People with small workshops own band saws, drill presses and similar machines that are too heavy to drag and too large to leave in the middle of the floor. They need a mobile machine base: a low platform on wheels that stays under one machine for good. At work it must stand as firmly as the bare floor. To move it, one person should free it with a foot, push and steer it across the shop, then park it again without kneeling or lifting.

The floor is indoor concrete, often uneven, with joints, dust and some damp. The base is moved a few times a week. Machines differ in footprint, so owners want to be able to cut their own wooden board for the platform and keep everything else.

This is a middle-priced product, sold as a kit through tool shops. The maker is a sheet-metal shop. It casts and moulds nothing itself, and it welds by hand, so long welds are costly.

| Target or limit | Value |
|---|---|
| Machine mass | up to 200 kg |
| Machine's own base | up to 450 x 450 mm |
| Height of the standing surface, parked | at most 50 mm |
| Floor space, in any state of use | at most 700 x 800 mm |
| Foot force to free the base | at most 250 N |
| Clearance under all that does not roll, when moving | at least 5 mm |
| Floor unevenness taken up when parked | 5 mm |
| Board thickness accepted | 12 to 25 mm |
| Mass without the board | at most 7 kg |
| Made per year | 5,000 |

# The design

## What one foot has to lift

I size the base for 227 kg (2,227 N), which leaves 13% over the brief. The worst moment isn't four wheels sharing the load. It comes when the user has freed one side only: a stiff machine then stands on one front wheel and two rear ones.

- Front wheel: it touches 333 mm ahead of the base's centre and the rear axles lie 222 mm behind, so 2,227 x 222 / 555 = 890 N. With the base's own weight I take 920 N.
- Far rear wheel: the load also leans diagonally across the base, which gives about 1,040 N.

I buy casters for 110 kg and rear wheels for 120 kg.

## Low platform, large wheels

| Choice | Worked at the limits | Result |
|---|---|---|
| Casters under the board | 95 mm caster + 15 mm board = 110 mm high | Fails the 50 mm limit |
| Small wheels under the board | 50 - 15 - 3.4 leaves under 32 mm for wheel and mounting | Too small for floor joints |
| 76 mm wheels outside the board | Board top at 42.4 mm | Chosen |
| Welded tube frame, 25 x 25 x 2 | 2.1 m x 1.44 kg/m = 3 kg more, and one fixed size | Loses on mass and on owners' boards |
| Four separate corners | The board joins them | Chosen |

The rear wheels are fixed and set the direction. The front ones swivel. Parked, the front stands on two rubber feet, which grip and can be levelled. The rear stays on rubber wheels without a brake, so standing as firmly as the bare floor isn't shown: rocking and creep have to be measured under a running machine, and rear feet or a brake added if it moves.

## Getting 16 mm of lift from a short pedal

| Lift | Worked at the limits | Result |
|---|---|---|
| Screw jack | 16 mm at 1.5 mm pitch is over 10 turns a side | Slow, and done kneeling |
| Caster carried on the pedal itself | 920 N x 98 mm = 90 N m; at 250 N this needs a 360 mm pedal | Too long |
| Cam on a hinged plate | 116 mm pedal, to grow to 211 mm at most | Chosen |

The caster hangs from a swivel plate, hinged 13 mm ahead of the corner's front wall. The pedal turns 34 mm further forward and presses a cam on the plate. Parked, the plate lies 6.5° nose up with its wheel resting on the floor. Freed, it is 2.6° nose down. Over about 100 mm to the wheel, 9° gives 16 mm. The feet are nearer the rear axles, so they rise 16 x 459 / 604 = 12 mm.

The cam carries about three times the wheel load: 920 x 98 / 33 = 2.7 kN. Its nose reaches 28.6 mm from the pivot, and the flat after it 28.5 mm. The load therefore holds the pedal down once it is past the nose, and no catch is needed. A harder tread stops when the plate's heels meet the corner's wall.

Two wave springs of 100 N press nylon washers on guides beside the pedal. Their friction, about 2 x 100 x 0.2 x 8.4 = 340 N mm, holds the raised pedal up.

## Sections that carry the cam load

- **Swivel plate:** the moment at the cam is 920 x 65 = 60 N m. The 3.42 mm floor alone would see about 510 MPa and yield. With 15 mm flanges it sees about 156 MPa.
- **Pivot sleeve:** 12.7 mm tube with a 2.1 mm wall. Half the cam load at 20 mm from the cheek gives 27 N m, or 170 MPa.
- **Rear axle:** 1,040 N over a 34.8 mm gap is 9 N m. A 12.7 mm sleeve with a 3 mm wall takes this at about 49 MPa, and the M6 bolt only clamps it.

All formed steel is S355, with a yield strength of 355 MPa.

## Gripping any board

Each corner is a shelf with two 45 mm walls. A top plate drops its tabs into open slots in the walls, and three M8 screws clamp plate, board and shelf. The slots start 10.6 mm above the shelf, so they take every board in the brief.

The wheel stands up to 111 mm ahead of the wall and twists the corner with 920 x 111 = 102 N m. Screw rows 92 mm apart turn this into about 1.1 kN of pull, which the plates spread over the wood.

One wall wraps round the corner and meets the other 14 mm along. The bracket's outer cheek and one of the plate's heels thus bear on solid wall, and the bracket bridges the seam. A 52 mm window in each shelf saves 57 g.

## How each piece is made

| Piece | Per year | Material | Process and what it asks |
|---|---|---|---|
| Panel, 513 x 527 x 15 | 5,000 | Plywood | Routed and drilled; stock thickness |
| Corners | 20,000 | S355, 3.42 mm | Pierced, blanked, three folds; relief where the bends meet |
| Top plate | 20,000 | S355, 2.66 mm | Progressive die; a land under each countersink |
| Wheel housing | 10,000 | S355, 2.66 mm | Progressive die, two folds |
| Caster bracket | 10,000 | S355, 3.42 mm | Progressive die; reliefs beside the guides |
| Swivel plate | 10,000 | S355, 3.42 mm | Progressive die; hinge eyes drilled in line afterwards |
| Foot lever | 10,000 | S355, 2.66 mm | Pressed, trimmed, then pierced; generous radii |
| Cam band | 10,000 | S355, 3.42 mm | Pressed in one stroke |
| Foot lug | 10,000 | S355, 4.76 mm | Blanked and tapped M10; 3.2 pitches of thread |
| Sleeves | 20,000 pivot, 10,000 axle | Steel tube, zinc plated | Sawn; never over length |

Sheet parts are powder coated, the welded ones after welding. Against damp, the blackened axle bolts, their nuts and the wave springs still need a zinc-flake coat. One top plate fits all four corners because its holes mirror about the diagonal. Casters, wheels, feet, springs, nylon rings and fasteners are bought.

## Order of assembly

1. Weld housings to the rear corners, brackets and lugs to the front ones, and cam bands to the levers. Coat them.
2. Run a jam nut onto each foot and screw the foot into its lug. Fix a stop nut on the stud with strong threadlocker, 2 mm above the lug at the normal setting. Bolt the casters to their plates.
3. Put sleeve, springs and washers on each lever, push the pack up into the bracket's open guides and pass the bolt through.
4. Hinge the plate below it. Square-necked bolts let one spanner tighten each nut.
5. Fit the rear wheels.
6. Lay the board in the corners, add the top plates and drive the twelve screws into their nuts.

The sleeves are about 0.4 mm short of their gaps, so they slip in after coating and the nuts draw the steel onto them.

## Check against the brief

| Target | Verdict |
|---|---|
| 200 kg machine | Missed: at 227 kg with one pedal down, I expect the front corner just to reach yield at its bend edges, which leaves no margin. Front corners, brackets and swivel plates need thicker sheet, to be sized for this and for a sill blow, then tested |
| 450 x 450 mm base | Met: 520 x 534 mm between the walls; its corners rest on the four top plates |
| Height 50 mm | Met: with the 15 mm board and level feet, 42.4 mm on the board and 45.1 mm on the top plates. With the feet at their stops, 2 mm out, the front top plates stand at 45.1 + 2 x 492 / 459 = 47.2 mm; 6 mm out would make about 51 mm. Boards over about 20 mm would miss too, so thick boards are routed at the shelves, as below |
| Floor space 700 x 800 mm | Met: 620 mm over the axle bolts, 705 mm with the pedals level |
| Foot force 250 N | Missed with a dry cam. Estimate at 227 kg: 245 to 260 N greased, 280 to 315 N dry. A 200 kg machine needs about 12% less, which is still up to 315 x 200 / 227 = 278 N dry, to be tested. With the present cam a 130 mm pedal would need 315 x 200 / 227 x 116 / 130 = 248 N, too close for an estimate, at 719 mm of floor. The later cam lifts over less travel, so the pedal must grow further and be sized with it; the floor limit leaves room for 211 mm, but a shoe must still fit under the lowered tip to raise it. That takes 2,700 x 2 / 116 = 47 N before friction, which is still to be added and tested |
| Clearance 5 mm | To be tested: about 8 mm loaded at the normal setting. A foot screwed out 6 mm would leave about 2 mm, so a nut locked on each stud stops it at 2 mm out: 8 - 2 = 6 mm clear, to be measured under load, and 3 + 2 = 5 mm between the feet, just enough for the floor. With a 12 mm board the rear screw tips hang 24 + 3.4 + 12 + 2.8 - 35 = 7.2 mm up before tilt and load: measure there too, or supply shorter screws |
| Unevenness 5 mm | Missed without kneeling. The feet just make 5 mm, to be tested, as a caster may begin to bear at the short end. Each foot goes 3 mm shorter or 2 mm longer. A long socket key on the stop nut turns the foot from above, but the jam nut under the lug takes a spanner at floor level, so a new spot on an uneven floor can still mean kneeling. A lock that also turns from above has to be worked out |
| Boards 12 to 25 mm | Fit met: the instructions in the box have boards over 15 mm routed from below to 15 mm at the shelves. This suits the M8 x 35 screws supplied and keeps the 50 mm, and a 25 mm board still hangs 24 + 3.4 - 10 = 17.4 mm above the floor. Left at full thickness, boards over 19 mm would need M8 x 45. Strength is open: the corner's 102 N m bends 153 mm of 12 mm board at 102,000 x 6 / (153 x 12²) = 28 MPa. Test owners' plywood for this and for sag, and lengthen the shelves if it gives |
| Mass 7 kg | Missed: about 7.2 kg estimated, and thicker front parts and longer pedals add to it. Will the buyer accept this? |
| 5,000 a year | Press tooling suits it, but 8 hand-welded joins a base make 40,000 a year. Weld hours and cost have to be worked out before release |

Other trade-offs:

- A caster that strikes a sill hard with side load may bend the plate, bracket or corner locally. I estimate that this starts at 575 to 760 N, so it needs testing.
- With a caster's wheel turned inward, the lift starts after about 20° of pedal travel. The foot then pushes mostly forward, and the base has to be steadied. The cam must start its lift later, in a shape to be worked out against the foot force.
- Rolling, the caster stems lean about 1° unless play takes it up.
- The rear axle bolts go in from inside the wall, so changing a wheel means taking its corner off the board.

## The front end is still too weak

The model that follows doesn't have these changes yet. The thicker front parts, later cam, longer pedal and a foot lock that turns from above hold up its release, as do the zinc-flake coats and the weld costing.

design.py (build123d, millimetres) builds the pieces and their assembly, and ends with product, the parts list, where each made piece names the folder of its shop programs. Its other words: bodies: what moves as one, the first standing still; joins: how the copies of a body hold; joints: a tree, each at 0 in the pose drawn; stops: copies that meet at the end of a range; followers: pushed along until they touch; rolls: how it runs on the floor; order: each copy with the way it comes from, and how far; show: about six seconds of the product at work; along: threaded on before the wire is fixed; pushed: stays until it is moved on; carries: the load of its use; yearly: how many are made in a year; spec: the ratings, loads, sizes and flows of such a product.

FILE: design.py
"""Mobile machine base: a plywood panel on four steel corners, with cam-lifted casters."""
from math import acos, asin, atan2, cos, degrees, hypot, radians, sin, tan

from build123d import *


# Sheet
T, THIN = 3.42, 2.66  # 10 and 12 gauge
STEEL = "structural steel S355"
BEND_R = T
BEND_OUT = BEND_R + T
EDGE_R = 2

# Frame: the inner faces of the walls enclose WIDTH x DEPTH
WIDTH, DEPTH = 520, 534
SHELF_Z = 24
PANEL_T = 15
PANEL_GAP = 3.5  # clears the bends and the axle heads
PANEL_HOLE, PANEL_SINK = 9.5, 12
SCREW_HEAD, SCREW_RIM = 15.8, 0.75
SCREW_L = 35  # for panels to 19 thick
PANEL_Z = SHELF_Z + T
TOP_PLATE_Z = PANEL_Z + PANEL_T

# Corner, from the inner faces of its walls and the underside of its shelf
LEG, CLIP, WALL_H = 153, 28, 45
SLOT_FROM, SLOT_TO, SLOT_Z = 118, 139, 14
SEAM, SEAM_GAP = 14, 0.5  # one wall wraps round the corner to meet the other
RELIEF, RELIEF_R = 3.5, 3
SCREWS = [(25, 25), (31, 117), (117, 31)]
SHELF_CLIP, SHELF_HOLE, WINDOW_D, WINDOW_AT = 10, 9, 52, 57
WALL_HOLE, WALL_HOLE_AT, WALL_HOLE_Z = 6.6, 47, 23  # in the rear walls
TAB_PLAY = 0.75
TOP_HOLE, TOP_SINK = 13.5, 17.1  # seat of an ISO 7046 M8 head

# Rear wheel
WHEEL_D, WHEEL_W, HUB_W, HUB_D = 76, 28, 29, 26
AXLE_D, AXLE_L, AXLE_HOLE = 6, 50, 6.6
AXLE_Z = WHEEL_D / 2
AXLE_HEAD, AXLE_HEAD_H, AXLE_NECK, AXLE_SQUARE = 14, 3.3, 6.3, 6.8  # the wall holds the bolt's square neck
HOUSING_L, HOUSING_OUT, HOUSING_H, HOUSING_Z = 90, 37.5, 35, SHELF_Z + 1
SPACER_D, SPACER_L, SPACER_BORE = 22.2, 4.8, 13
WHEEL_PLAY = 0.6
SLEEVE_D, SLEEVE_SHORT = 12.7, 0.4  # sleeves are sawn short, to slip in after the coat; their nuts close the gap
AXLE_SLEEVE_WALL = 3  # the bolt clamps it, and the wheel's 1/2 in bore runs on it
AXLE_SLEEVE_L = round(HOUSING_OUT - THIN - SLEEVE_SHORT, 1)

# Foot
LUG_T, LUG_W, LUG_REACH, LUG_AT, LUG_Z = 4.76, 35, 22, 30, 36  # it rests on the jam nut; both threads carry
STUD_D, STUD_PITCH = 10, 1.5  # M10, feet and caster stems
PAD_D, PAD_H, FOOT_HEX_H, FOOT_H, JAM_NUT_H = 36, 11, 7, 53, 8.4
FOOT_OUT = 2  # a nut, locked on the stud with threadlocker, then meets the lug

# Caster
CASTER_H = 95
TRAIL, SWIVEL, STEM_L = 24, 16, 20
FORK_W, FORK_T, CUP_D, CROWN_R, CROWN_DROP = 43, 2, 46, 29, 12

# Swivel plate, forward from its hinge
PLATE_L, PLATE_W, PLATE_TAPER = 96, 65, 4
PLATE_DROP = 12  # from the hinge down to the face that the cam works on
EAR_R, EAR_H, EAR_TO = 12, 31, 32
FLOOR_FROM, EAR_RELIEF = 12, 4
FLANGE_H, FLANGE_TO, FLANGE_TIP_H = 15, 55, 9
HEEL_DROP, HEEL_W = 35, 9  # each ear runs down into a heel, which meets the corner's wall
STOP_TILT = 4.5  # nose down, with the heels on the wall
STEM_AT, STEM_HOLE = 74, 10.5

# Caster bracket, forward from the front wall and up from the floor
BRACKET_X, BRACKET_W = 220, 75
HINGE_AT, HINGE_Z = 13, 99
PIVOT_AT, PIVOT_Z = 47, 114
ROOF_Z, ROOF_FROM, ROOF_TO = PIVOT_Z + 17, 6, 61
CHEEK_FOOT, CHEEK_Z, CHEEK_KNEE = 9, 35, 96
GUIDE_DROP, GUIDE_RELIEF, GUIDE_SLOT = 24.5, 3.5, 13.6  # each guide forks over the lever's sleeve
BOLTS = [(HINGE_AT, HINGE_Z), (PIVOT_AT, PIVOT_Z)]
BOLT_D, BOLT_L, BOLT_HEAD, BOLT_HEAD_H, BOLT_NECK, BOLT_HOLE, NECK_R = 8, 90, 18, 4.4, 8.3, 8.8, 0.8
SLEEVE_WALL = 2.1  # each bolt clamps the cheeks on a sleeve; plate and lever turn on them
SLEEVE_L = round(BRACKET_W - 2 * T - SLEEVE_SHORT, 1)
PIVOT_HOLE = 13.1  # in plate and lever; a greased running fit after the powder coat

# Foot lever, x along it from the pivot, z toward its tread
LEVER_R = 3
LEVER_L, LEVER_TAIL, TREAD_Z = 116, 8, 17
NECK_W, PADDLE_W, FLARE_AT, FLARE_ANGLE, FLARE_R = 34, 62, 48, 25, 40
TIP_AT, TIP_ANGLE, TIP_R = 98, 12, 20
RIB_FROM, RIB_TO, RIB_R, RIB_H = 44, 86, 10, 3.5
LEAN = 5  # parked, forward of upright
BAND_W = NECK_W - 2 * THIN  # the flanges leave the press sprung open, and the welding fixture closes them on it
FLANGE_EDGE = [(60, 5.4, 20), (LEVER_L, 10)]  # from the cam to the tip; at full throw it lands on the plate's flanges

# Cam, by the angle from the lever's tail: a low heel, a flank that lifts evenly, a nose and a flat
CAM_HIGH, CAM_STOP, CAM_OVER = 28.5, 112, 6  # the flat: from the pivot, its angle, and how far that is past centre
CAM_FLANK_R, CAM_NOSE_R, CAM_BLEND = 22, 9, 83
CAM_HEEL, CAM_FLAT, CAM_PROUD = 10, 18, 0.5  # the flat ends where its toe swings clear of the caster's stem and nut
CAM_THROW = (CAM_HIGH - CAM_NOSE_R) / cos(radians(CAM_OVER))  # from the pivot to the nose's centre

# On each side of the lever a wave spring presses a nylon washer on the guide; their friction holds the lever up
BUSH_D, BUSH_BORE, BUSH_L = 22.2, 13, 1.6
SPRING_D, SPRING_BORE, SPRING_L, SPRING_FREE = 20, 13.5, 2.1, 4
GUIDE_GAP = NECK_W + 2 * (SPRING_L + BUSH_L)

# The notch in the roof ends where the raised lever meets it
NOTCH_AT = PIVOT_AT - TREAD_Z / cos(radians(LEAN)) + (ROOF_Z - T - PIVOT_Z) * tan(radians(LEAN))

# Parked, the plate lies nose up with its wheel on the floor, clear of the cam
REACH, SINK = STEM_AT + TRAIL * cos(radians(SWIVEL)), PLATE_DROP + T + CASTER_H - AXLE_Z  # from hinge to axle
PARK_TILT = round(degrees(atan2(SINK, REACH) - asin((HINGE_Z - AXLE_Z) / hypot(REACH, SINK))), 1)

# The plate's nose-down tilt, with its face so far from the lever's pivot
SPAN, SLOPE = hypot(PIVOT_AT - HINGE_AT, PIVOT_Z - HINGE_Z), atan2(PIVOT_Z - HINGE_Z, PIVOT_AT - HINGE_AT)
FREE_TILT, ROLL_TILT = (degrees(asin((depth - PLATE_DROP) / SPAN) - SLOPE) for depth in (
    FLANGE_H - T + SLEEVE_D / 2,  # risen freely, until its flanges meet the lever's sleeve
    CAM_HIGH))  # rolling: the frame's tilt and the pivots' play take this back, so that the stem stands upright
THROW = round(CAM_STOP - LEAN + ROLL_TILT, 1)

# Trodden harder, the flat's toe pushes the plate on until its heels meet the wall and the lever lies on it
TOE = CAM_FLAT - CAM_THROW * sin(radians(CAM_OVER))
TOE_TURN = atan2(TOE, CAM_HIGH) - acos((PLATE_DROP + SPAN * sin(SLOPE + radians(STOP_TILT))) / hypot(TOE, CAM_HIGH))
FULL_THROW = round(CAM_STOP - LEAN + STOP_TILT + degrees(TOE_TURN), 1)
HEEL_BACK = HINGE_AT - (HEEL_DROP - EDGE_R) * sin(radians(STOP_TILT)) - T * sin(radians(PLATE_TAPER))

# Outlines: (x, y) or (x, y, corner radius)
SHELF = [(SEAM, BEND_R), (LEG, BEND_R), (LEG, SHELF_CLIP, EDGE_R), (SHELF_CLIP, LEG, EDGE_R), (BEND_R, LEG),
         (BEND_R, BEND_R + RELIEF), (SEAM, BEND_R + RELIEF, RELIEF_R)]
WALL_END = [(SLOT_FROM, WALL_H, EDGE_R), (SLOT_FROM, SLOT_Z, EDGE_R), (SLOT_TO, SLOT_Z, EDGE_R),
            (SLOT_TO, WALL_H, EDGE_R), (LEG, WALL_H, EDGE_R), (LEG, BEND_OUT)]
LONG_WALL = [(BEND_R + RELIEF, BEND_OUT), (BEND_R + RELIEF, BEND_OUT + RELIEF, RELIEF_R),
             (BEND_R, BEND_OUT + RELIEF), (BEND_R, WALL_H), *WALL_END]
SHORT_WALL = [(SEAM, BEND_OUT), (SEAM, WALL_H, EDGE_R), *WALL_END]
WRAP = [(BEND_R, BEND_OUT + RELIEF), (SEAM - SEAM_GAP, BEND_OUT + RELIEF, EDGE_R),
        (SEAM - SEAM_GAP, WALL_H, EDGE_R), (BEND_R, WALL_H)]
TOP_SIDE = [(SLOT_FROM + TAB_PLAY, PANEL_GAP, EDGE_R), (SLOT_FROM + TAB_PLAY, -T, EDGE_R),
            (SLOT_TO - TAB_PLAY, -T, EDGE_R), (SLOT_TO - TAB_PLAY, PANEL_GAP, EDGE_R),
            (LEG, PANEL_GAP, EDGE_R), (LEG, CLIP, EDGE_R)]
TOP_PLATE = [(PANEL_GAP, PANEL_GAP, EDGE_R), *TOP_SIDE, *[(y, x, r) for x, y, r in reversed(TOP_SIDE)]]
CHEEK = [(ROOF_FROM, ROOF_Z - BEND_OUT), (ROOF_FROM, ROOF_Z - 2 * BEND_OUT, 10), (0, SHELF_Z + WALL_H, 10),
         (0, CHEEK_Z, EDGE_R), (CHEEK_FOOT, CHEEK_Z, 4), (ROOF_TO, CHEEK_KNEE, 4), (ROOF_TO, ROOF_Z - BEND_OUT)]
GUIDE_END, GUIDE_R = ROOF_Z - GUIDE_DROP, GUIDE_SLOT / 2
GUIDE = [(NOTCH_AT + GUIDE_RELIEF, ROOF_Z - BEND_OUT), (NOTCH_AT + GUIDE_RELIEF, GUIDE_END, EDGE_R),
         (PIVOT_AT - GUIDE_R, GUIDE_END, EDGE_R), (PIVOT_AT - GUIDE_R, PIVOT_Z + GUIDE_R, 6.5),
         (PIVOT_AT + GUIDE_R, PIVOT_Z + GUIDE_R, 6.5), (PIVOT_AT + GUIDE_R, GUIDE_END, EDGE_R),
         (ROOF_TO, GUIDE_END, EDGE_R), (ROOF_TO, ROOF_Z - BEND_OUT)]
EYE_Z = T + PLATE_DROP
PLATE_FLANGE = [(FLOOR_FROM, BEND_OUT), (FLOOR_FROM, BEND_OUT + EDGE_R, 1.9),
                (FLOOR_FROM - EAR_RELIEF, BEND_OUT + EDGE_R, 1.9), (FLOOR_FROM - EAR_RELIEF, 0, 10),
                (HEEL_W - HEEL_BACK, EYE_Z - HEEL_DROP, EDGE_R), (-HEEL_BACK, EYE_Z - HEEL_DROP, EDGE_R),
                (-EAR_R, EAR_H, EAR_R), (EAR_R, EAR_H, EAR_R), (EAR_TO, FLANGE_H, EAR_R),
                (FLANGE_TO, FLANGE_H), (PLATE_L, FLANGE_TIP_H, EDGE_R), (PLATE_L, BEND_OUT)]

ON_BASE = (Align.CENTER, Align.CENTER, Align.MIN)


def outline(points):
    """A face through the points, with the corners rounded that have a radius."""
    with BuildSketch(mode=Mode.PRIVATE) as face:
        with BuildLine():
            Polyline([p[:2] for p in points], close=True)
        make_face()
        for x, y, r in (p for p in points if len(p) == 3):
            fillet(face.vertices().sort_by_distance((x, y, 0))[0], r)
    return face.sketch if face.face().normal_at().Z > 0 else Sketch([-face.face()])


def sheet(points, plane, thickness=T):
    """A flat of sheet metal that stands on the plane."""
    with BuildPart(mode=Mode.PRIVATE) as flat:
        with BuildSketch(plane):
            add(outline(points))
        extrude(amount=thickness)
    return flat.part


def bend(centre, start, axis, length):
    """A right-angle bend that runs along the axis from centre, and turns about it from the direction start."""
    with BuildPart(mode=Mode.PRIVATE) as arc:
        with BuildSketch(Plane(centre, start, axis)):
            Circle(BEND_OUT)
            Circle(BEND_R, mode=Mode.SUBTRACT)
            Rectangle(BEND_OUT, BEND_OUT, align=Align.MIN, mode=Mode.INTERSECT)
        extrude(amount=length)
    return arc.part


def turned(points):
    """A body of revolution about Z from its (radius, z) outline."""
    with BuildPart(mode=Mode.PRIVATE) as body:
        with BuildSketch(Plane.XZ):
            add(outline(points))
        revolve(axis=Axis.Z)
    return body.part


def hexagon(across, z0, z1):
    """A hexagon with chamfered corners."""
    tip, bevel = across / 2 / cos(radians(30)) + 0.1, across / 20
    with BuildPart(mode=Mode.PRIVATE) as body:
        with BuildSketch(Plane.XY.offset(z0)):
            RegularPolygon(across / 2, 6, major_radius=False)
        extrude(amount=z1 - z0)
        add(turned([(0, z0), (across / 2 - 0.1, z0), (tip, z0 + bevel), (tip, z1 - bevel),
                    (across / 2 - 0.1, z1), (0, z1)]), mode=Mode.INTERSECT)
    return body.part


PANEL_HOLES = [(sx * (WIDTH / 2 - x), sy * (DEPTH / 2 - y)) for sy in (-1, 1) for sx in (-1, 1) for x, y in SCREWS]


def make_panel():
    with BuildPart() as panel:
        Box(WIDTH - 2 * PANEL_GAP, DEPTH - 2 * PANEL_GAP, PANEL_T, align=ON_BASE)
        with Locations(Plane.XY.offset(PANEL_T)), Locations(*PANEL_HOLES):
            CounterSinkHole(PANEL_HOLE / 2, PANEL_SINK / 2, counter_sink_angle=90)
    return panel.part


def corner(rear):
    """A shelf with two walls. The long wall stands along Y and wraps round the corner."""
    with BuildPart() as body:
        add(sheet(SHELF, Plane.XY))
        add(bend((BEND_R, LEG, BEND_OUT), (-1, 0, 0), (0, -1, 0), LEG - BEND_R - RELIEF))
        add(sheet(LONG_WALL, Plane.YZ.offset(-T)))
        add(bend((BEND_R, BEND_R, BEND_OUT + RELIEF), (-1, 0, 0), (0, 0, 1), WALL_H - BEND_OUT - RELIEF))
        add(sheet(WRAP, Plane.XZ))
        add(bend((SEAM, BEND_R, BEND_OUT), (0, -1, 0), (1, 0, 0), LEG - SEAM))
        add(sheet(SHORT_WALL, Plane.XZ))
        with Locations(*SCREWS):
            Hole(SHELF_HOLE / 2)
        with Locations((WINDOW_AT, WINDOW_AT)):
            Hole(WINDOW_D / 2)
        if rear:
            with Locations(Plane.YZ), Locations((WALL_HOLE_AT, WALL_HOLE_Z)):
                Hole(WALL_HOLE / 2, 2 * T)
            with BuildSketch(Plane.XZ), Locations((HOUSING_L / 2, AXLE_Z - SHELF_Z)):
                RectangleRounded(AXLE_SQUARE, AXLE_SQUARE, NECK_R)  # for the square neck of an ISO 8678 M6 bolt
            extrude(amount=T, mode=Mode.SUBTRACT)
    return body.part


def make_front_left_corner():
    return corner(rear=False)


def make_front_right_corner():
    return mirror(corner(rear=False), Plane.YZ)


def make_rear_left_corner():
    return corner(rear=True)


def make_rear_right_corner():
    return mirror(corner(rear=True), Plane.YZ)


def make_top_plate():
    with BuildPart() as plate:
        add(sheet(TOP_PLATE, Plane.XY, THIN))
        with Locations(Plane.XY.offset(THIN)), Locations(*SCREWS):
            CounterSinkHole(TOP_HOLE / 2, TOP_SINK / 2, counter_sink_angle=90)
    return plate.part


def make_wheel_housing():
    """A U strap: its back lies on z = 0, its legs rise to the wall."""
    half, inner, outer = HOUSING_L / 2, HOUSING_L / 2 - THIN, 2 * THIN
    with BuildPart() as strap:
        with BuildSketch(Plane.YZ):
            add(outline([(-half, HOUSING_OUT), (-half, 0, outer), (half, 0, outer), (half, HOUSING_OUT),
                         (inner, HOUSING_OUT), (inner, THIN, THIN), (-inner, THIN, THIN), (-inner, HOUSING_OUT)]))
        extrude(amount=HOUSING_H)
        with Locations((AXLE_Z - HOUSING_Z, 0)):
            Hole(AXLE_HOLE / 2)
    return strap.part


def make_foot_lug():
    with BuildPart() as lug:
        with BuildSketch():
            Circle(LUG_W / 2)
            Rectangle(LUG_REACH, LUG_W, align=(Align.MIN, Align.CENTER))
            Circle(STUD_D / 2, mode=Mode.SUBTRACT)  # tapped M10
        extrude(amount=LUG_T)
    return lug.part


def make_caster_bracket():
    """An inverted U, x forward from the wall. Two guides, folded down from the roof's notch, seat the washers."""
    half, guide, under = BRACKET_W / 2, GUIDE_GAP / 2, ROOF_Z - BEND_OUT
    relief = NOTCH_AT + GUIDE_RELIEF
    with BuildPart() as bracket:
        add(sheet([(ROOF_FROM, 0), (NOTCH_AT, 0), (NOTCH_AT, guide + BEND_OUT, RELIEF_R), (ROOF_TO, guide + BEND_OUT),
                   (ROOF_TO, half - BEND_OUT), (ROOF_FROM, half - BEND_OUT)], Plane.XY.offset(ROOF_Z - T)))
        add(bend((ROOF_FROM, half - BEND_OUT, under), (0, 1, 0), (1, 0, 0), ROOF_TO - ROOF_FROM))
        add(sheet(CHEEK, Plane.XZ.offset(-half)))
        add(bend((relief, guide + BEND_OUT, under), (0, 0, 1), (1, 0, 0), ROOF_TO - relief))
        add(sheet(GUIDE, Plane.XZ.offset(-guide - T)))
        with BuildSketch(Plane.XZ.offset(-half)):
            with Locations(*BOLTS):
                RectangleRounded(BOLT_HOLE, BOLT_HOLE, NECK_R)  # for the square neck of an ISO 8678 M8 bolt
        extrude(amount=T, mode=Mode.SUBTRACT)
        mirror(about=Plane.XZ)
    return bracket.part


# The outer face of the swivel plate's flange, with its origin abreast of the hinge
FLANGE_PLANE = Plane(Pos(0, PLATE_W / 2) * Rot(0, 0, -PLATE_TAPER) * Rot(90, 0, 0))


def flange_root(along):
    """A point in plan where the swivel plate's floor turns up into its flange."""
    return tuple(FLANGE_PLANE.from_local_coords((along, 0, BEND_OUT)))[:2]


def make_swivel_plate():
    """A tapered channel, x forward from the hinge, its underside on z = 0."""
    tail, tip = flange_root(FLOOR_FROM), flange_root(PLATE_L)
    with BuildPart() as plate:
        add(sheet([(tail[0], 0), (tip[0], 0), tip, tail], Plane.XY))
        add(bend((*tail, BEND_OUT), (0, 0, -1), FLANGE_PLANE.x_dir, PLATE_L - FLOOR_FROM))
        add(sheet(PLATE_FLANGE, FLANGE_PLANE))
        mirror(about=Plane.XZ)
        with Locations((STEM_AT, 0)):
            Hole(STEM_HOLE / 2)
        with Locations(Plane.XZ), Locations((0, EYE_Z)):
            Hole(PIVOT_HOLE / 2)
    return plate.part


def cam_point(angle, inset=0, run=0):
    """(x, z) so far under the cam's face: at this angle from the lever's tail, then on along the tangent."""
    def toward(a):
        return Vector(-cos(radians(a)), -sin(radians(a)))

    nose = toward(CAM_STOP - CAM_OVER) * CAM_THROW
    flank = nose - toward(CAM_BLEND) * (CAM_FLANK_R - CAM_NOSE_R)
    centre, radius = (nose, CAM_NOSE_R) if angle > CAM_BLEND else (flank, CAM_FLANK_R)
    return tuple(centre + toward(angle) * (radius - inset) + toward(angle + 90) * run)[:2]


def cam_line(inset, beyond=0):
    """The heel, the flank, the nose and the flat."""
    with BuildLine(mode=Mode.PRIVATE) as line:
        Line(cam_point(LEAN, inset, -CAM_HEEL - beyond), cam_point(LEAN, inset))
        for start, end in ((LEAN, CAM_BLEND), (CAM_BLEND, CAM_STOP)):
            ThreePointArc(*[cam_point(angle, inset) for angle in (start, (start + end) / 2, end)])
        Line(cam_point(CAM_STOP, inset), cam_point(CAM_STOP, inset, CAM_FLAT + beyond))
    return line.line


def make_cam_band():
    with BuildPart() as band:
        with BuildSketch(Plane.XZ):
            with BuildLine():
                add([cam_line(0), cam_line(T)])
                Line(cam_point(LEAN, 0, -CAM_HEEL), cam_point(LEAN, T, -CAM_HEEL))
                Line(cam_point(CAM_STOP, 0, CAM_FLAT), cam_point(CAM_STOP, T, CAM_FLAT))
            make_face()
        extrude(amount=BAND_W / 2, both=True)
    return band.part

def lever_form(inset, beyond=8):
    """All that lies under the lever's outer face (inset 0) or its inner face (inset THIN), beyond its rim."""
    top, low = TREAD_Z - inset, -CAM_HIGH - beyond
    back, front, neck = -CAM_FLANK_R - beyond, LEVER_L + beyond, NECK_W / 2 - inset
    flare, tip = radians(FLARE_ANGLE), radians(TIP_ANGLE)
    flare_at, tip_at = FLARE_AT + inset * tan(flare / 2), TIP_AT - inset * tan(tip / 2)
    paddle = PADDLE_W / 2 - inset
    side = [(back, neck), (flare_at, neck, FLARE_R + inset),
            (flare_at + (paddle - neck) / tan(flare), paddle, FLARE_R - inset), (front, paddle)]
    with BuildPart(mode=Mode.PRIVATE) as form:
        add(sheet([*side, *[(x, -y, *r) for x, y, *r in reversed(side)]], Plane.XY.offset(low), top - low))
        with BuildSketch(Plane.XZ):
            add(outline([(back, low), (front, low), (front, top - (front - tip_at) * tan(tip)),
                         (tip_at, top, TIP_R - inset), (back, top)]))
        extrude(amount=PADDLE_W, both=True, mode=Mode.INTERSECT)
        brow = [e for e in form.edges() if e.bounding_box().min.Z > 0 and abs(e.center().Y) > 1]
        fillet(brow, LEVER_R + THIN - inset)
        with BuildSketch(Plane.XY.offset(TREAD_Z + RIB_H - RIB_R)):
            SlotCenterPoint(((RIB_FROM + RIB_TO) / 2, 0), (RIB_TO, 0), 2 * (RIB_R - inset))
            split(bisect_by=Plane.XZ)
        revolve(axis=Axis((0, 0, TREAD_Z + RIB_H - RIB_R), (1, 0, 0)))
        root = [e for e in form.edges() if abs(e.center().Z - top) < 0.01 and abs(e.center().Y) < RIB_R
                and RIB_FROM - RIB_R < e.center().X < RIB_TO + RIB_R]
        fillet(root, LEVER_R + inset)
    return form.part

def make_foot_lever():
    """A pressed channel that flares into a paddle; its flanges carry the cam band."""
    above, (knee_x, knee_z, knee_r), tip = TREAD_Z + 2 * RIB_H, *FLANGE_EDGE
    heel, toe = cam_point(LEAN, CAM_PROUD, -CAM_HEEL), cam_point(CAM_STOP, CAM_PROUD, CAM_FLAT)
    with BuildPart() as lever:
        add(lever_form(0))
        add(lever_form(THIN), mode=Mode.SUBTRACT)
        with BuildSketch(Plane.XZ):
            with BuildLine():
                add(cam_line(CAM_PROUD))
                FilletPolyline(toe, (knee_x, knee_z), tip, radius=knee_r)
                Polyline(tip, (LEVER_L, above), (-LEVER_TAIL, above), (-LEVER_TAIL, TREAD_Z - LEVER_R - THIN), heel)
            make_face()
            Circle(PIVOT_HOLE / 2, mode=Mode.SUBTRACT)
        extrude(amount=PADDLE_W, both=True, mode=Mode.INTERSECT)
        with BuildSketch():
            with Locations((LEVER_L, 0)):
                RectangleRounded(2 * LEVER_L, PADDLE_W + 1, 4, align=(Align.MAX, Align.CENTER))
        extrude(amount=2 * CAM_HIGH, both=True, mode=Mode.INTERSECT)
    return lever.part


def tube(d, wall, length):
    with BuildPart() as sleeve:
        Cylinder(d / 2, length)
        Hole(d / 2 - wall)
    return sleeve.part


def make_pivot_sleeve():
    return tube(SLEEVE_D, SLEEVE_WALL, SLEEVE_L)


def make_axle_sleeve():
    return tube(SLEEVE_D, AXLE_SLEEVE_WALL, AXLE_SLEEVE_L)


# Bought parts


def ring(d, bore, length):
    return turned([(bore / 2, 0), (d / 2, 0), (d / 2, length), (bore / 2, length)])


def make_lever_bush():
    return ring(BUSH_D, BUSH_BORE, BUSH_L)


def make_wave_spring():
    return ring(SPRING_D, SPRING_BORE, SPRING_L)


def make_wheel_spacer():
    return ring(SPACER_D, SPACER_BORE, SPACER_L)


def make_wheel():
    """A 3 in hard rubber wheel with dished sides, about Z."""
    r, w, bore = WHEEL_D / 2, WHEEL_W / 2, SLEEVE_D + 0.3
    side = [(bore / 2, HUB_W / 2), (HUB_D / 2 - 1, HUB_W / 2, 1), (HUB_D / 2, w - 4, 1.5), (r - 9, w - 4, 1.5),
            (r - 7, w, 1), (r - 1, w, 2.5)]
    return turned([*side, (r, w / 2, 20), (r, -w / 2, 20), *[(x, -z, *f) for x, z, *f in reversed(side)]])


def make_caster_wheel():
    return make_wheel()


def make_caster_stem():
    """The M10 stem with its two race cups; z = 0 bears on the swivel plate."""
    cup, rim, under = CUP_D / 2, 2.5 - CROWN_DROP, -CROWN_DROP - FORK_T - 0.2
    return turned([(0, STEM_L), (STUD_D / 2 - 1, STEM_L), (STUD_D / 2, STEM_L - 1), (STUD_D / 2, 0), (cup - 9, 0, 2),
                   (cup - 6, -4, 2), (cup, -4, 4), (cup, rim), (cup - 3, rim), (cup - 3, 0.1 - CROWN_DROP),
                   (6, 0.1 - CROWN_DROP), (6, under), (11, under), (11, under - 1.5), (0, under - 1.5)])


def make_caster_fork():
    """The fork with its riveted axle and bush; the wheel trails toward +x."""
    axle, top, half = (TRAIL, AXLE_Z - CASTER_H), -CROWN_DROP, FORK_W / 2
    with BuildPart() as fork:
        for inset, mode in ((0, Mode.ADD), (FORK_T, Mode.SUBTRACT)):
            with BuildSketch(Plane.XY.offset(top - inset)):
                SlotCenterPoint((TRAIL, 0), (0, 0), FORK_W - 2 * inset)
            extrude(amount=-CASTER_H, mode=mode)
        with BuildSketch(Plane.XZ):
            add(outline([(-half, top), (TRAIL + 1, top), (axle[0] + 11, axle[1] - 10, 8.5),
                         (axle[0] - 5, axle[1] - 10, 8.5), (-half + 7, top - 14, 10), (-half, top - 11)]))
        extrude(amount=half, both=True, mode=Mode.INTERSECT)
        with BuildSketch(Plane.XY.offset(top)):
            Circle(CROWN_R)
            Rectangle(CROWN_R, FORK_W, align=(Align.MIN, Align.CENTER), mode=Mode.INTERSECT)
        extrude(amount=-FORK_T)
        add(turned([(half - 2, top), (half - 2, top + 1.5), (half - 0.2, top + 1.5, 1.2), (half - 0.2, top)]))  # raceway
        with Locations(Plane.XZ), Locations(axle):
            add(turned([(0, half + 2.5), (6, half + 2, 1.5), (6, half - 1), (9, half - 1), (9, HUB_W / 2 + 0.2),
                        (SLEEVE_D / 2, HUB_W / 2 + 0.2), (SLEEVE_D / 2, 0), (0, 0)]))
        mirror(about=Plane.XZ)
        Hole(6.2)
    return fork.part


def make_foot_pad():
    return turned([(0, 0), (PAD_D / 2, 0, 2), (PAD_D / 2, PAD_H, 3), (0, PAD_H)])


def make_foot_stud():
    with BuildPart() as stud:
        add(hexagon(17, PAD_H, PAD_H + FOOT_HEX_H))
        add(turned([(0, PAD_H), (STUD_D / 2, PAD_H), (STUD_D / 2, FOOT_H - 1), (STUD_D / 2 - 1, FOOT_H), (0, FOOT_H)]))
    return stud.part


def shank(d, length):
    return turned([(0, 0), (d / 2, 0), (d / 2, d / 10 - length), (d / 2 - d / 10, -length), (0, -length)])


def cup_square(d, length, head, high, neck):
    """ISO 8678."""
    with BuildPart() as bolt:
        with BuildSketch(Plane.XZ):
            with BuildLine():
                Polyline((0, high), (0, 0), (head / 2, 0), (head / 2, d / 10))
                TangentArc((0, high), (head / 2, d / 10), tangent=(1, 0))
            make_face()
        revolve(axis=Axis.Z)
        with BuildSketch():
            RectangleRounded(neck, neck, NECK_R)
        extrude(amount=-2.8)
        add(shank(d, length))
    return bolt.part


def make_carriage_bolt():
    return cup_square(BOLT_D, BOLT_L, BOLT_HEAD, BOLT_HEAD_H, BOLT_NECK)


def make_axle_screw():
    return cup_square(AXLE_D, AXLE_L, AXLE_HEAD, AXLE_HEAD_H, AXLE_NECK)


def make_panel_screw():
    """ISO 7046 M8, cross recessed; z = 0 is the top of its head."""
    with BuildPart() as screw:
        add(turned([(0, 0), (SCREW_HEAD / 2, 0), (SCREW_HEAD / 2, -SCREW_RIM), (0, -SCREW_RIM - SCREW_HEAD / 2)]))
        add(shank(BOLT_D, SCREW_L))
        for plane in (Plane.XZ, Plane.YZ):
            add(sheet([(-4.4, 0), (-1.2, -4.2), (1.2, -4.2), (4.4, 0)], plane.offset(-0.7), 1.4), mode=Mode.SUBTRACT)
    return screw.part


def flange_nut(d, across, flange):
    """DIN 6923."""
    with BuildPart() as nut:
        add(hexagon(across, 0, d))
        add(turned([(0, 0), (flange / 2, 0), (flange / 2, 0.15 * d), (across / 2 - 0.5, 0.3 * d), (0, 0.3 * d)]))
        Hole(d / 2)
    return nut.part


def make_flange_nut():
    return flange_nut(BOLT_D, 13, 17.9)


def make_stem_nut():
    return flange_nut(STUD_D, 15, 21.8)


def make_jam_nut():
    """ISO 4032 M10."""
    with BuildPart() as nut:
        add(hexagon(16, 0, JAM_NUT_H))
        Hole(STUD_D / 2)
    return nut.part


def make_axle_nut():
    """ISO 7040 M6."""
    with BuildPart() as nut:
        add(hexagon(10, 0, 5.2))
        add(turned([(0, 5.2), (4.7, 5.2), (4, 7), (0, 7)]))
        Hole(AXLE_D / 2)
    return nut.part


# Places; side is -1 on the left and 1 on the right
SIDES = (-1, 1)
WALL_X, WALL_Y = WIDTH / 2 + T, DEPTH / 2 + T
AXLE_Y = DEPTH / 2 - HOUSING_L / 2
FORWARD = Rot(0, 0, -90)


def corner_at(side, end, z, turn):
    return Pos(side * WIDTH / 2, end * DEPTH / 2, z) * Rot(0, 0, turn)


def axle_at(side, out):
    """On a rear axle, so far outside the wall, with Z pointing outward."""
    return Pos(side * (WALL_X + out), AXLE_Y, AXLE_Z) * Rot(0, side * 90, 0)


def foot_at(side, z):
    return Pos(side * (WALL_X + LUG_REACH), LUG_AT - DEPTH / 2, z) * Rot(0, 0, 90 + side * 90)


def front_at(side, forward, z):
    """In the middle of a caster bracket, with X pointing forward."""
    return Pos(side * BRACKET_X, -WALL_Y - forward, z) * FORWARD


def lever_at(side):
    return front_at(side, PIVOT_AT, PIVOT_Z) * Rot(0, LEAN - 90, 0)


def washer_at(side, way, out):
    """On a lever's pivot, so far outside its left or right flange, with Z pointing away from it."""
    return lever_at(side) * Pos(0, way * (NECK_W / 2 + out), 0) * Rot(-way * 90, 0, 0)


def plate_at(side):
    return front_at(side, HINGE_AT, HINGE_Z) * Rot(0, -PARK_TILT, 0) * Pos(0, 0, -EYE_Z)


def stem_at(side):
    return plate_at(side) * Pos(STEM_AT, 0, 0)


def fork_at(side):
    return stem_at(side) * Rot(0, 0, SWIVEL)


def caster_wheel_at(side):
    return fork_at(side) * Pos(TRAIL, 0, AXLE_Z - CASTER_H) * Rot(90, 0, 0)


BOLT_PLACES = [front_at(side, *at) * Rot(-side * 90, 0, 0) for side in SIDES for at in BOLTS]  # Z points outboard
SCREW_Z = TOP_PLATE_Z + THIN + SCREW_RIM - (TOP_SINK - SCREW_HEAD) / 2

if __name__ == "__main__":
    top_plate, housing, lug, bracket = make_top_plate(), make_wheel_housing(), make_foot_lug(), make_caster_bracket()
    plate, lever, band, bush = make_swivel_plate(), make_foot_lever(), make_cam_band(), make_lever_bush()
    wheel, spacer, axle, axle_nut = make_wheel(), make_wheel_spacer(), make_axle_screw(), make_axle_nut()
    stem, fork, caster_wheel, stem_nut = make_caster_stem(), make_caster_fork(), make_caster_wheel(), make_stem_nut()
    pad, stud, jam_nut = make_foot_pad(), make_foot_stud(), make_jam_nut()
    bolt, screw, nut = make_carriage_bolt(), make_panel_screw(), make_flange_nut()
    pivot_sleeve, axle_sleeve, wave = make_pivot_sleeve(), make_axle_sleeve(), make_wave_spring()
    assembly = Compound(children=[
        Pos(0, 0, PANEL_Z) * make_panel(),  # Panel-1
        corner_at(-1, -1, SHELF_Z, 0) * make_front_left_corner(),  # Front left corner-1
        corner_at(1, -1, SHELF_Z, 0) * make_front_right_corner(),  # Front right corner-1
        corner_at(-1, 1, SHELF_Z, -90) * make_rear_left_corner(),  # Rear left corner-1
        corner_at(1, 1, SHELF_Z, 90) * make_rear_right_corner(),  # Rear right corner-1
        *[corner_at(side, end, TOP_PLATE_Z, turn) * top_plate
          for side, end, turn in ((-1, -1, 0), (1, -1, 90), (-1, 1, -90), (1, 1, 180))],  # Top plate
        *[Pos(x, y, SCREW_Z) * screw for x, y in PANEL_HOLES],  # Panel screw
        *[Pos(x, y, SHELF_Z) * Rot(180, 0, 0) * nut for x, y in PANEL_HOLES],  # Panel nut
        *[Location(Plane((side * (WALL_X + HOUSING_OUT), AXLE_Y, HOUSING_Z), (0, 0, 1), (-side, 0, 0))) * housing
          for side in SIDES],  # Wheel housing
        *[axle_at(side, SPACER_L + WHEEL_PLAY + HUB_W / 2) * wheel for side in SIDES],  # Rear wheel
        *[axle_at(side, WHEEL_PLAY / 2) * spacer for side in SIDES],  # Wheel spacer
        *[axle_at(side, (HOUSING_OUT - THIN) / 2) * axle_sleeve for side in SIDES],  # Axle sleeve
        *[axle_at(side, -T) * Rot(180, 0, 0) * axle for side in SIDES],  # Axle screw
        *[axle_at(side, HOUSING_OUT) * axle_nut for side in SIDES],  # Axle nut
        *[foot_at(side, LUG_Z) * lug for side in SIDES],  # Foot lug
        *[foot_at(side, 0) * pad for side in SIDES],  # Foot pad
        *[foot_at(side, 0) * stud for side in SIDES],  # Foot stud
        *[foot_at(side, LUG_Z - JAM_NUT_H) * jam_nut for side in SIDES],  # Jam nut
        *[foot_at(side, LUG_Z + LUG_T + FOOT_OUT) * jam_nut for side in SIDES],  # Stop nut
        *[front_at(side, 0, 0) * bracket for side in SIDES],  # Caster bracket
        *[place * pivot_sleeve for place in BOLT_PLACES],  # Pivot sleeve
        *[place * Pos(0, 0, BRACKET_W / 2) * bolt for place in BOLT_PLACES],  # Carriage bolt
        *[place * Pos(0, 0, -BRACKET_W / 2) * Rot(180, 0, 0) * nut for place in BOLT_PLACES],  # Pivot nut
        *[plate_at(side) * plate for side in SIDES],  # Swivel plate
        *[lever_at(side) * lever for side in SIDES],  # Foot lever
        *[lever_at(side) * band for side in SIDES],  # Cam band
        *[washer_at(side, way, 0) * wave for side in SIDES for way in SIDES],  # Wave spring
        *[washer_at(side, way, SPRING_L) * bush for side in SIDES for way in SIDES],  # Lever bush
        *[stem_at(side) * stem for side in SIDES],  # Caster stem
        *[stem_at(side) * Pos(0, 0, T) * Rot(0, 0, 30) * stem_nut for side in SIDES],  # Stem nut
        *[fork_at(side) * fork for side in SIDES],  # Caster fork
        *[caster_wheel_at(side) * caster_wheel for side in SIDES],  # Caster wheel
    ])

BLACK, ZINC = "black paint", "zinc steel"
CASTER = f"swivel caster {WHEEL_D} x {WHEEL_W}, hard rubber, {CASTER_H} high, stem M10x{STEM_L}, 110 kg"
FOOT = f"levelling foot M10x{FOOT_H - PAD_H - FOOT_HEX_H}, rubber pad {PAD_D} mm, 200 kg"
LIFT = [round(PARK_TILT + tilt, 1) for tilt in (FREE_TILT, STOP_TILT)]  # all that a swivel plate can swing
FOOT_TURN = round(360 * FOOT_OUT / STUD_PITCH)  # of a foot, out to its stop nut
LOCK_TURN = round(360 * (LUG_Z - JAM_NUT_H - PAD_H - FOOT_HEX_H) / STUD_PITCH)  # of a jam nut, down to the hexagon


def made(name, material=STEEL, finish=BLACK, **more):
    return {name: {"folder": name.lower().replace(" ", "_"), "material": material, "finish": finish, **more}}


def thread(male, d, pitch, z0, z1):
    return [{"male": male, "d": d, "pitch": pitch, "from": [0, 0, z0], "to": [0, 0, z1]}]


def hinge(name, on, moves, place, axis, **more):
    return {"name": name, "type": "hinge", "on": on, "moves": moves, "at": list(place.position), "axis": axis, **more}


def screwed(*joint, **more):
    return {**hinge(*joint, **more), "type": "screw", "pitch": STUD_PITCH}


def put(copies, way=None, travel=60):
    return {"put": copies, "from": way, "travel": travel} if way else {"put": copies}


UP, DOWN, LEFT, RIGHT, FRONT, BACK = [0, 0, 1], [0, 0, -1], [-1, 0, 0], [1, 0, 0], [0, -1, 0], [0, 1, 0]
STEM_UP = list(stem_at(1).z_axis.direction)
HANDS = [(1, -1, "left"), (2, 1, "right")]


def front_steps(n, side, hand):
    hinge_bolt, pivot_bolt, outboard, inboard = 2 * n - 1, 2 * n, [side, 0, 0], [-side, 0, 0]
    return [
        {"group": f"{hand} front weldment", "steps": [
            put([f"Front {hand} corner-1"]), put([f"Caster bracket-{n}"], FRONT), put([f"Foot lug-{n}"], outboard)]},
        {"group": f"{hand} pedal weldment", "steps": [put([f"Foot lever-{n}"]), put([f"Cam band-{n}"], FRONT)]},
        {"group": f"{hand} pedal", "steps": [
            put([f"@{hand} pedal weldment"]), put([f"Pivot sleeve-{pivot_bolt}"], outboard, 70),
            *[put([f"{washer}-{k}"], way, 25) for washer in ("Wave spring", "Lever bush")
              for k, way in ((2 * n - 1, LEFT), (2 * n, RIGHT))]]},
        {"group": f"{hand} leveller", "steps": [put([f"Foot pad-{n}", f"Foot stud-{n}"]), put([f"Jam nut-{n}"], UP, 30)]},
        {"group": f"{hand} caster", "steps": [
            put([f"Caster stem-{n}", f"Caster fork-{n}", f"Caster wheel-{n}"]),
            put([f"Swivel plate-{n}"], STEM_UP, 50), put([f"Stem nut-{n}"], STEM_UP, 30),
            put([f"Pivot sleeve-{hinge_bolt}"], outboard, 80)]},
        {"group": f"{hand} front", "steps": [
            put([f"@{hand} front weldment"]), put([f"@{hand} leveller"], DOWN, 30), put([f"Stop nut-{n}"], UP, 20),
            {"put": [f"@{hand} pedal"], "path": [[0, 0, -14], [0, -70, 0]]},
            put([f"Carriage bolt-{pivot_bolt}"], outboard, 100), put([f"@{hand} caster"], DOWN, 110),
            put([f"Carriage bolt-{hinge_bolt}"], outboard, 100),
            put([f"Pivot nut-{hinge_bolt}", f"Pivot nut-{pivot_bolt}"], inboard, 25)]}]


def rear_steps(n, side, hand):
    outboard, inboard = [side, 0, 0], [-side, 0, 0]
    return [
        {"group": f"{hand} wheel set", "steps": [
            put([f"Axle sleeve-{n}"]), put([f"Rear wheel-{n}"], outboard), put([f"Wheel spacer-{n}"], inboard, 20)]},
        {"group": f"{hand} rear", "steps": [
            put([f"Rear {hand} corner-1"]), put([f"Wheel housing-{n}"], outboard), put([f"@{hand} wheel set"], UP, 80),
            put([f"Axle screw-{n}"], inboard, 65), put([f"Axle nut-{n}"], outboard, 25)]}]


product = {
    "name": "Mobile machine base",
    "yearly": 5000,
    "pieces": {
        **made("Panel", "plywood", "maple"),
        **made("Front left corner"), **made("Front right corner"),
        **made("Rear left corner"), **made("Rear right corner"),
        **made("Top plate"), **made("Wheel housing"), **made("Caster bracket"), **made("Swivel plate"),
        **made("Foot lever"), **made("Cam band"),
        **made("Foot lug", threads=thread(False, STUD_D, STUD_PITCH, 0, LUG_T)),
        **made("Pivot sleeve", finish=ZINC), **made("Axle sleeve", finish=ZINC),
        "Caster stem": {"bought": CASTER, "finish": ZINC, "material": "steel", "grams": 50,
                        "threads": thread(True, STUD_D, STUD_PITCH, 0, STEM_L)},
        "Caster fork": {"bought": CASTER, "finish": ZINC, "material": "steel"},
        "Caster wheel": {"bought": CASTER, "finish": "black rubber", "material": "hard rubber"},
        "Rear wheel": {"bought": f"wheel {WHEEL_D} x {WHEEL_W}, hard rubber, 1/2 in bore, 120 kg",
                       "finish": "black rubber", "material": "hard rubber"},
        "Wheel spacer": {"bought": "nylon spacer 7/8 x 3/16 in, 1/2 in bore", "finish": "grey plastic", "material": "PA6"},
        "Lever bush": {"bought": "nylon washer 7/8 x 1/16 in, 1/2 in bore", "finish": "black plastic", "material": "PA6"},
        "Wave spring": {"bought": f"wave spring {SPRING_D} x {SPRING_BORE}, 3 turns, free length {SPRING_FREE}, "
                                  f"100 N at {SPRING_L}", "finish": "blackened steel", "material": "spring steel"},
        "Foot pad": {"bought": FOOT, "finish": "black rubber", "material": "rubber"},
        "Foot stud": {"bought": FOOT, "finish": ZINC, "material": "steel",
                      "threads": thread(True, STUD_D, STUD_PITCH, PAD_H + FOOT_HEX_H, FOOT_H)},
        "Jam nut": {"bought": "ISO4032 M10"},
        "Stop nut": {"bought": "ISO4032 M10"},
        "Stem nut": {"bought": "DIN 6923 M10 serrated flange nut", "finish": ZINC, "material": "steel",
                     "threads": thread(False, STUD_D, STUD_PITCH, 0, STUD_D)},
        "Carriage bolt": {"bought": f"ISO 8678 M8x{BOLT_L} carriage bolt, class 8.8", "finish": ZINC, "material": "steel",
                          "threads": thread(True, BOLT_D, 1.25, 22 - BOLT_L, -BOLT_L)},
        "Panel screw": {"bought": f"ISO 7046 M8x{SCREW_L} countersunk screw, cross recess", "finish": ZINC,
                        "material": "steel", "threads": thread(True, BOLT_D, 1.25, -5, -SCREW_L)},
        **{name: {"bought": "DIN 6923 M8 serrated flange nut", "finish": ZINC, "material": "steel",
                  "threads": thread(False, BOLT_D, 1.25, 0, BOLT_D)} for name in ("Panel nut", "Pivot nut")},
        "Axle screw": {"bought": f"ISO 8678 M6x{AXLE_L} carriage bolt, class 8.8", "finish": "blackened steel",
                       "material": "steel", "threads": thread(True, AXLE_D, 1, 18 - AXLE_L, -AXLE_L)},
        "Axle nut": {"bought": "ISO7040 M6", "finish": "blackened steel"},
    },
    "bodies": {
        "frame": ["Panel-1"],
        **{f"{hand} {body}": copies for n, _, hand in HANDS for body, copies in {
            "lever": [f"Foot lever-{n}", f"Cam band-{n}"],
            "plate": [f"Swivel plate-{n}", f"Caster stem-{n}", f"Stem nut-{n}"],
            "fork": [f"Caster fork-{n}"],
            "caster wheel": [f"Caster wheel-{n}"],
            "rear wheel": [f"Rear wheel-{n}"],
            "foot": [f"Foot pad-{n}", f"Foot stud-{n}", f"Stop nut-{n}"],
            "jam nut": [f"Jam nut-{n}"]}.items()},
    },
    # MIG welds, before the powder coat; inside the cheeks they end below the heels. The beads aren't drawn
    "joins": [[a, b, "weld"] for n, _, hand in HANDS for a, b in (
        (f"Caster bracket-{n}", f"Front {hand} corner-1"), (f"Foot lug-{n}", f"Front {hand} corner-1"),
        (f"Wheel housing-{n}", f"Rear {hand} corner-1"), (f"Cam band-{n}", f"Foot lever-{n}"))],

    "joints": [joint for n, side, hand in HANDS for joint in (
        hinge(f"{hand} pedal", "frame", f"{hand} lever", lever_at(side), RIGHT, range=[0, FULL_THROW],
              holds_by=[f"Wave spring-{2 * n}", f"Foot lever-{n}"]),
        hinge(f"{hand} lift", "frame", f"{hand} plate", front_at(side, HINGE_AT, HINGE_Z), RIGHT, range=LIFT),
        hinge(f"{hand} swivel", f"{hand} plate", f"{hand} fork", stem_at(side), STEM_UP),
        hinge(f"{hand} caster roll", f"{hand} fork", f"{hand} caster wheel", caster_wheel_at(side),
              list(-caster_wheel_at(side).z_axis.direction)),
        hinge(f"{hand} rear roll", "frame", f"{hand} rear wheel", axle_at(side, HOUSING_OUT / 2), RIGHT),
        # Set with the levers down. A foot levels from 3 shorter, where a caster may begin to bear, to 2 longer
        screwed(f"{hand} level", "frame", f"{hand} foot", foot_at(side, LUG_Z), DOWN, range=[-LOCK_TURN, FOOT_TURN],
                after={f"{hand} lock": LOCK_TURN}, lifted=True,
                holds_by=[f"Jam nut-{n}", f"Foot lug-{n}"]),
        screwed(f"{hand} lock", f"{hand} foot", f"{hand} jam nut", foot_at(side, LUG_Z), DOWN, range=[0, LOCK_TURN]))],
    # Past centre, the load holds the cam's flat on the plate; a harder tread ends with the plate's heels on the wall
    "stops": [stop for n, _, hand in HANDS for stop in (
        {"joint": f"{hand} pedal", "at": 0, "between": [f"Foot lever-{n}", f"Caster bracket-{n}"]},
        {"joint": f"{hand} pedal", "at": FULL_THROW, "between": [f"Foot lever-{n}", f"Swivel plate-{n}"]},
        {"joint": f"{hand} lift", "at": LIFT[0], "between": [f"Swivel plate-{n}", f"Pivot sleeve-{2 * n}"]},
        {"joint": f"{hand} lift", "at": LIFT[1], "between": [f"Swivel plate-{n}", f"Front {hand} corner-1"]})],
    # The plate lies on its caster until the greased cam reaches it; the stroke then tilts the frame on its rear axles
    "followers": [{"joint": f"{hand} lift", "between": [f"Swivel plate-{n}", f"Cam band-{n}"], "pushed": True}
                  for n, _, hand in HANDS],
    # It rolls with both levers down, its casters trailing
    "rolls": {"along": BACK, "wheels": [wheel for n, _, hand in HANDS for wheel in (
        [f"{hand} rear roll", f"Rear wheel-{n}"], [f"{hand} caster roll", f"Caster wheel-{n}"])]},
    "order": [
        *[step for hand in HANDS for step in front_steps(*hand) + rear_steps(*hand)],
        put(["Panel-1"]),
        *[put([f"@{hand} {end}"], DOWN, 140) for _, _, hand in HANDS for end in ("front", "rear")],
        put([f"Top plate-{n}" for n in range(1, 5)], UP, 100),
        put([f"Panel screw-{n}" for n in range(1, 13)], UP, 45),
        put([f"Panel nut-{n}" for n in range(1, 13)], DOWN, 20),
    ],

    "show": [
        {"move": {"left pedal": THROW, "right pedal": THROW}, "seconds": 2},
        {"move": {"left swivel": -SWIVEL, "right swivel": -SWIVEL}, "seconds": 0.5},
        {"move": {"roll": 250}, "seconds": 2},
        {"move": {"left pedal": 85, "right pedal": 85}, "seconds": 0.4},
        {"move": {"left pedal": 35, "right pedal": 35, "left lift": 0, "right lift": 0}, "seconds": 0.7},
        {"move": {"left pedal": 0, "right pedal": 0}, "seconds": 0.5},
    ],
    "carries": [{"on": ["Panel-1", *[f"Top plate-{n}" for n in range(1, 5)]], "newtons": 2227}],  # 227 kg
    "spec": {
        # The first lever down lifts the whole front of a stiff machine on one caster, and loads the far rear wheel
        "loads": [{"on": "Caster wheel-1", "newtons": 920, "way": UP},
                  {"on": "Rear wheel-2", "newtons": 1040, "way": UP}],
        "work": [{"drive": f"{hand} pedal", "by": "foot", "out": f"{hand} lift", "travel": round(PARK_TILT + ROLL_TILT),
                  "newtons": 86000} for _, _, hand in HANDS],
    },
}
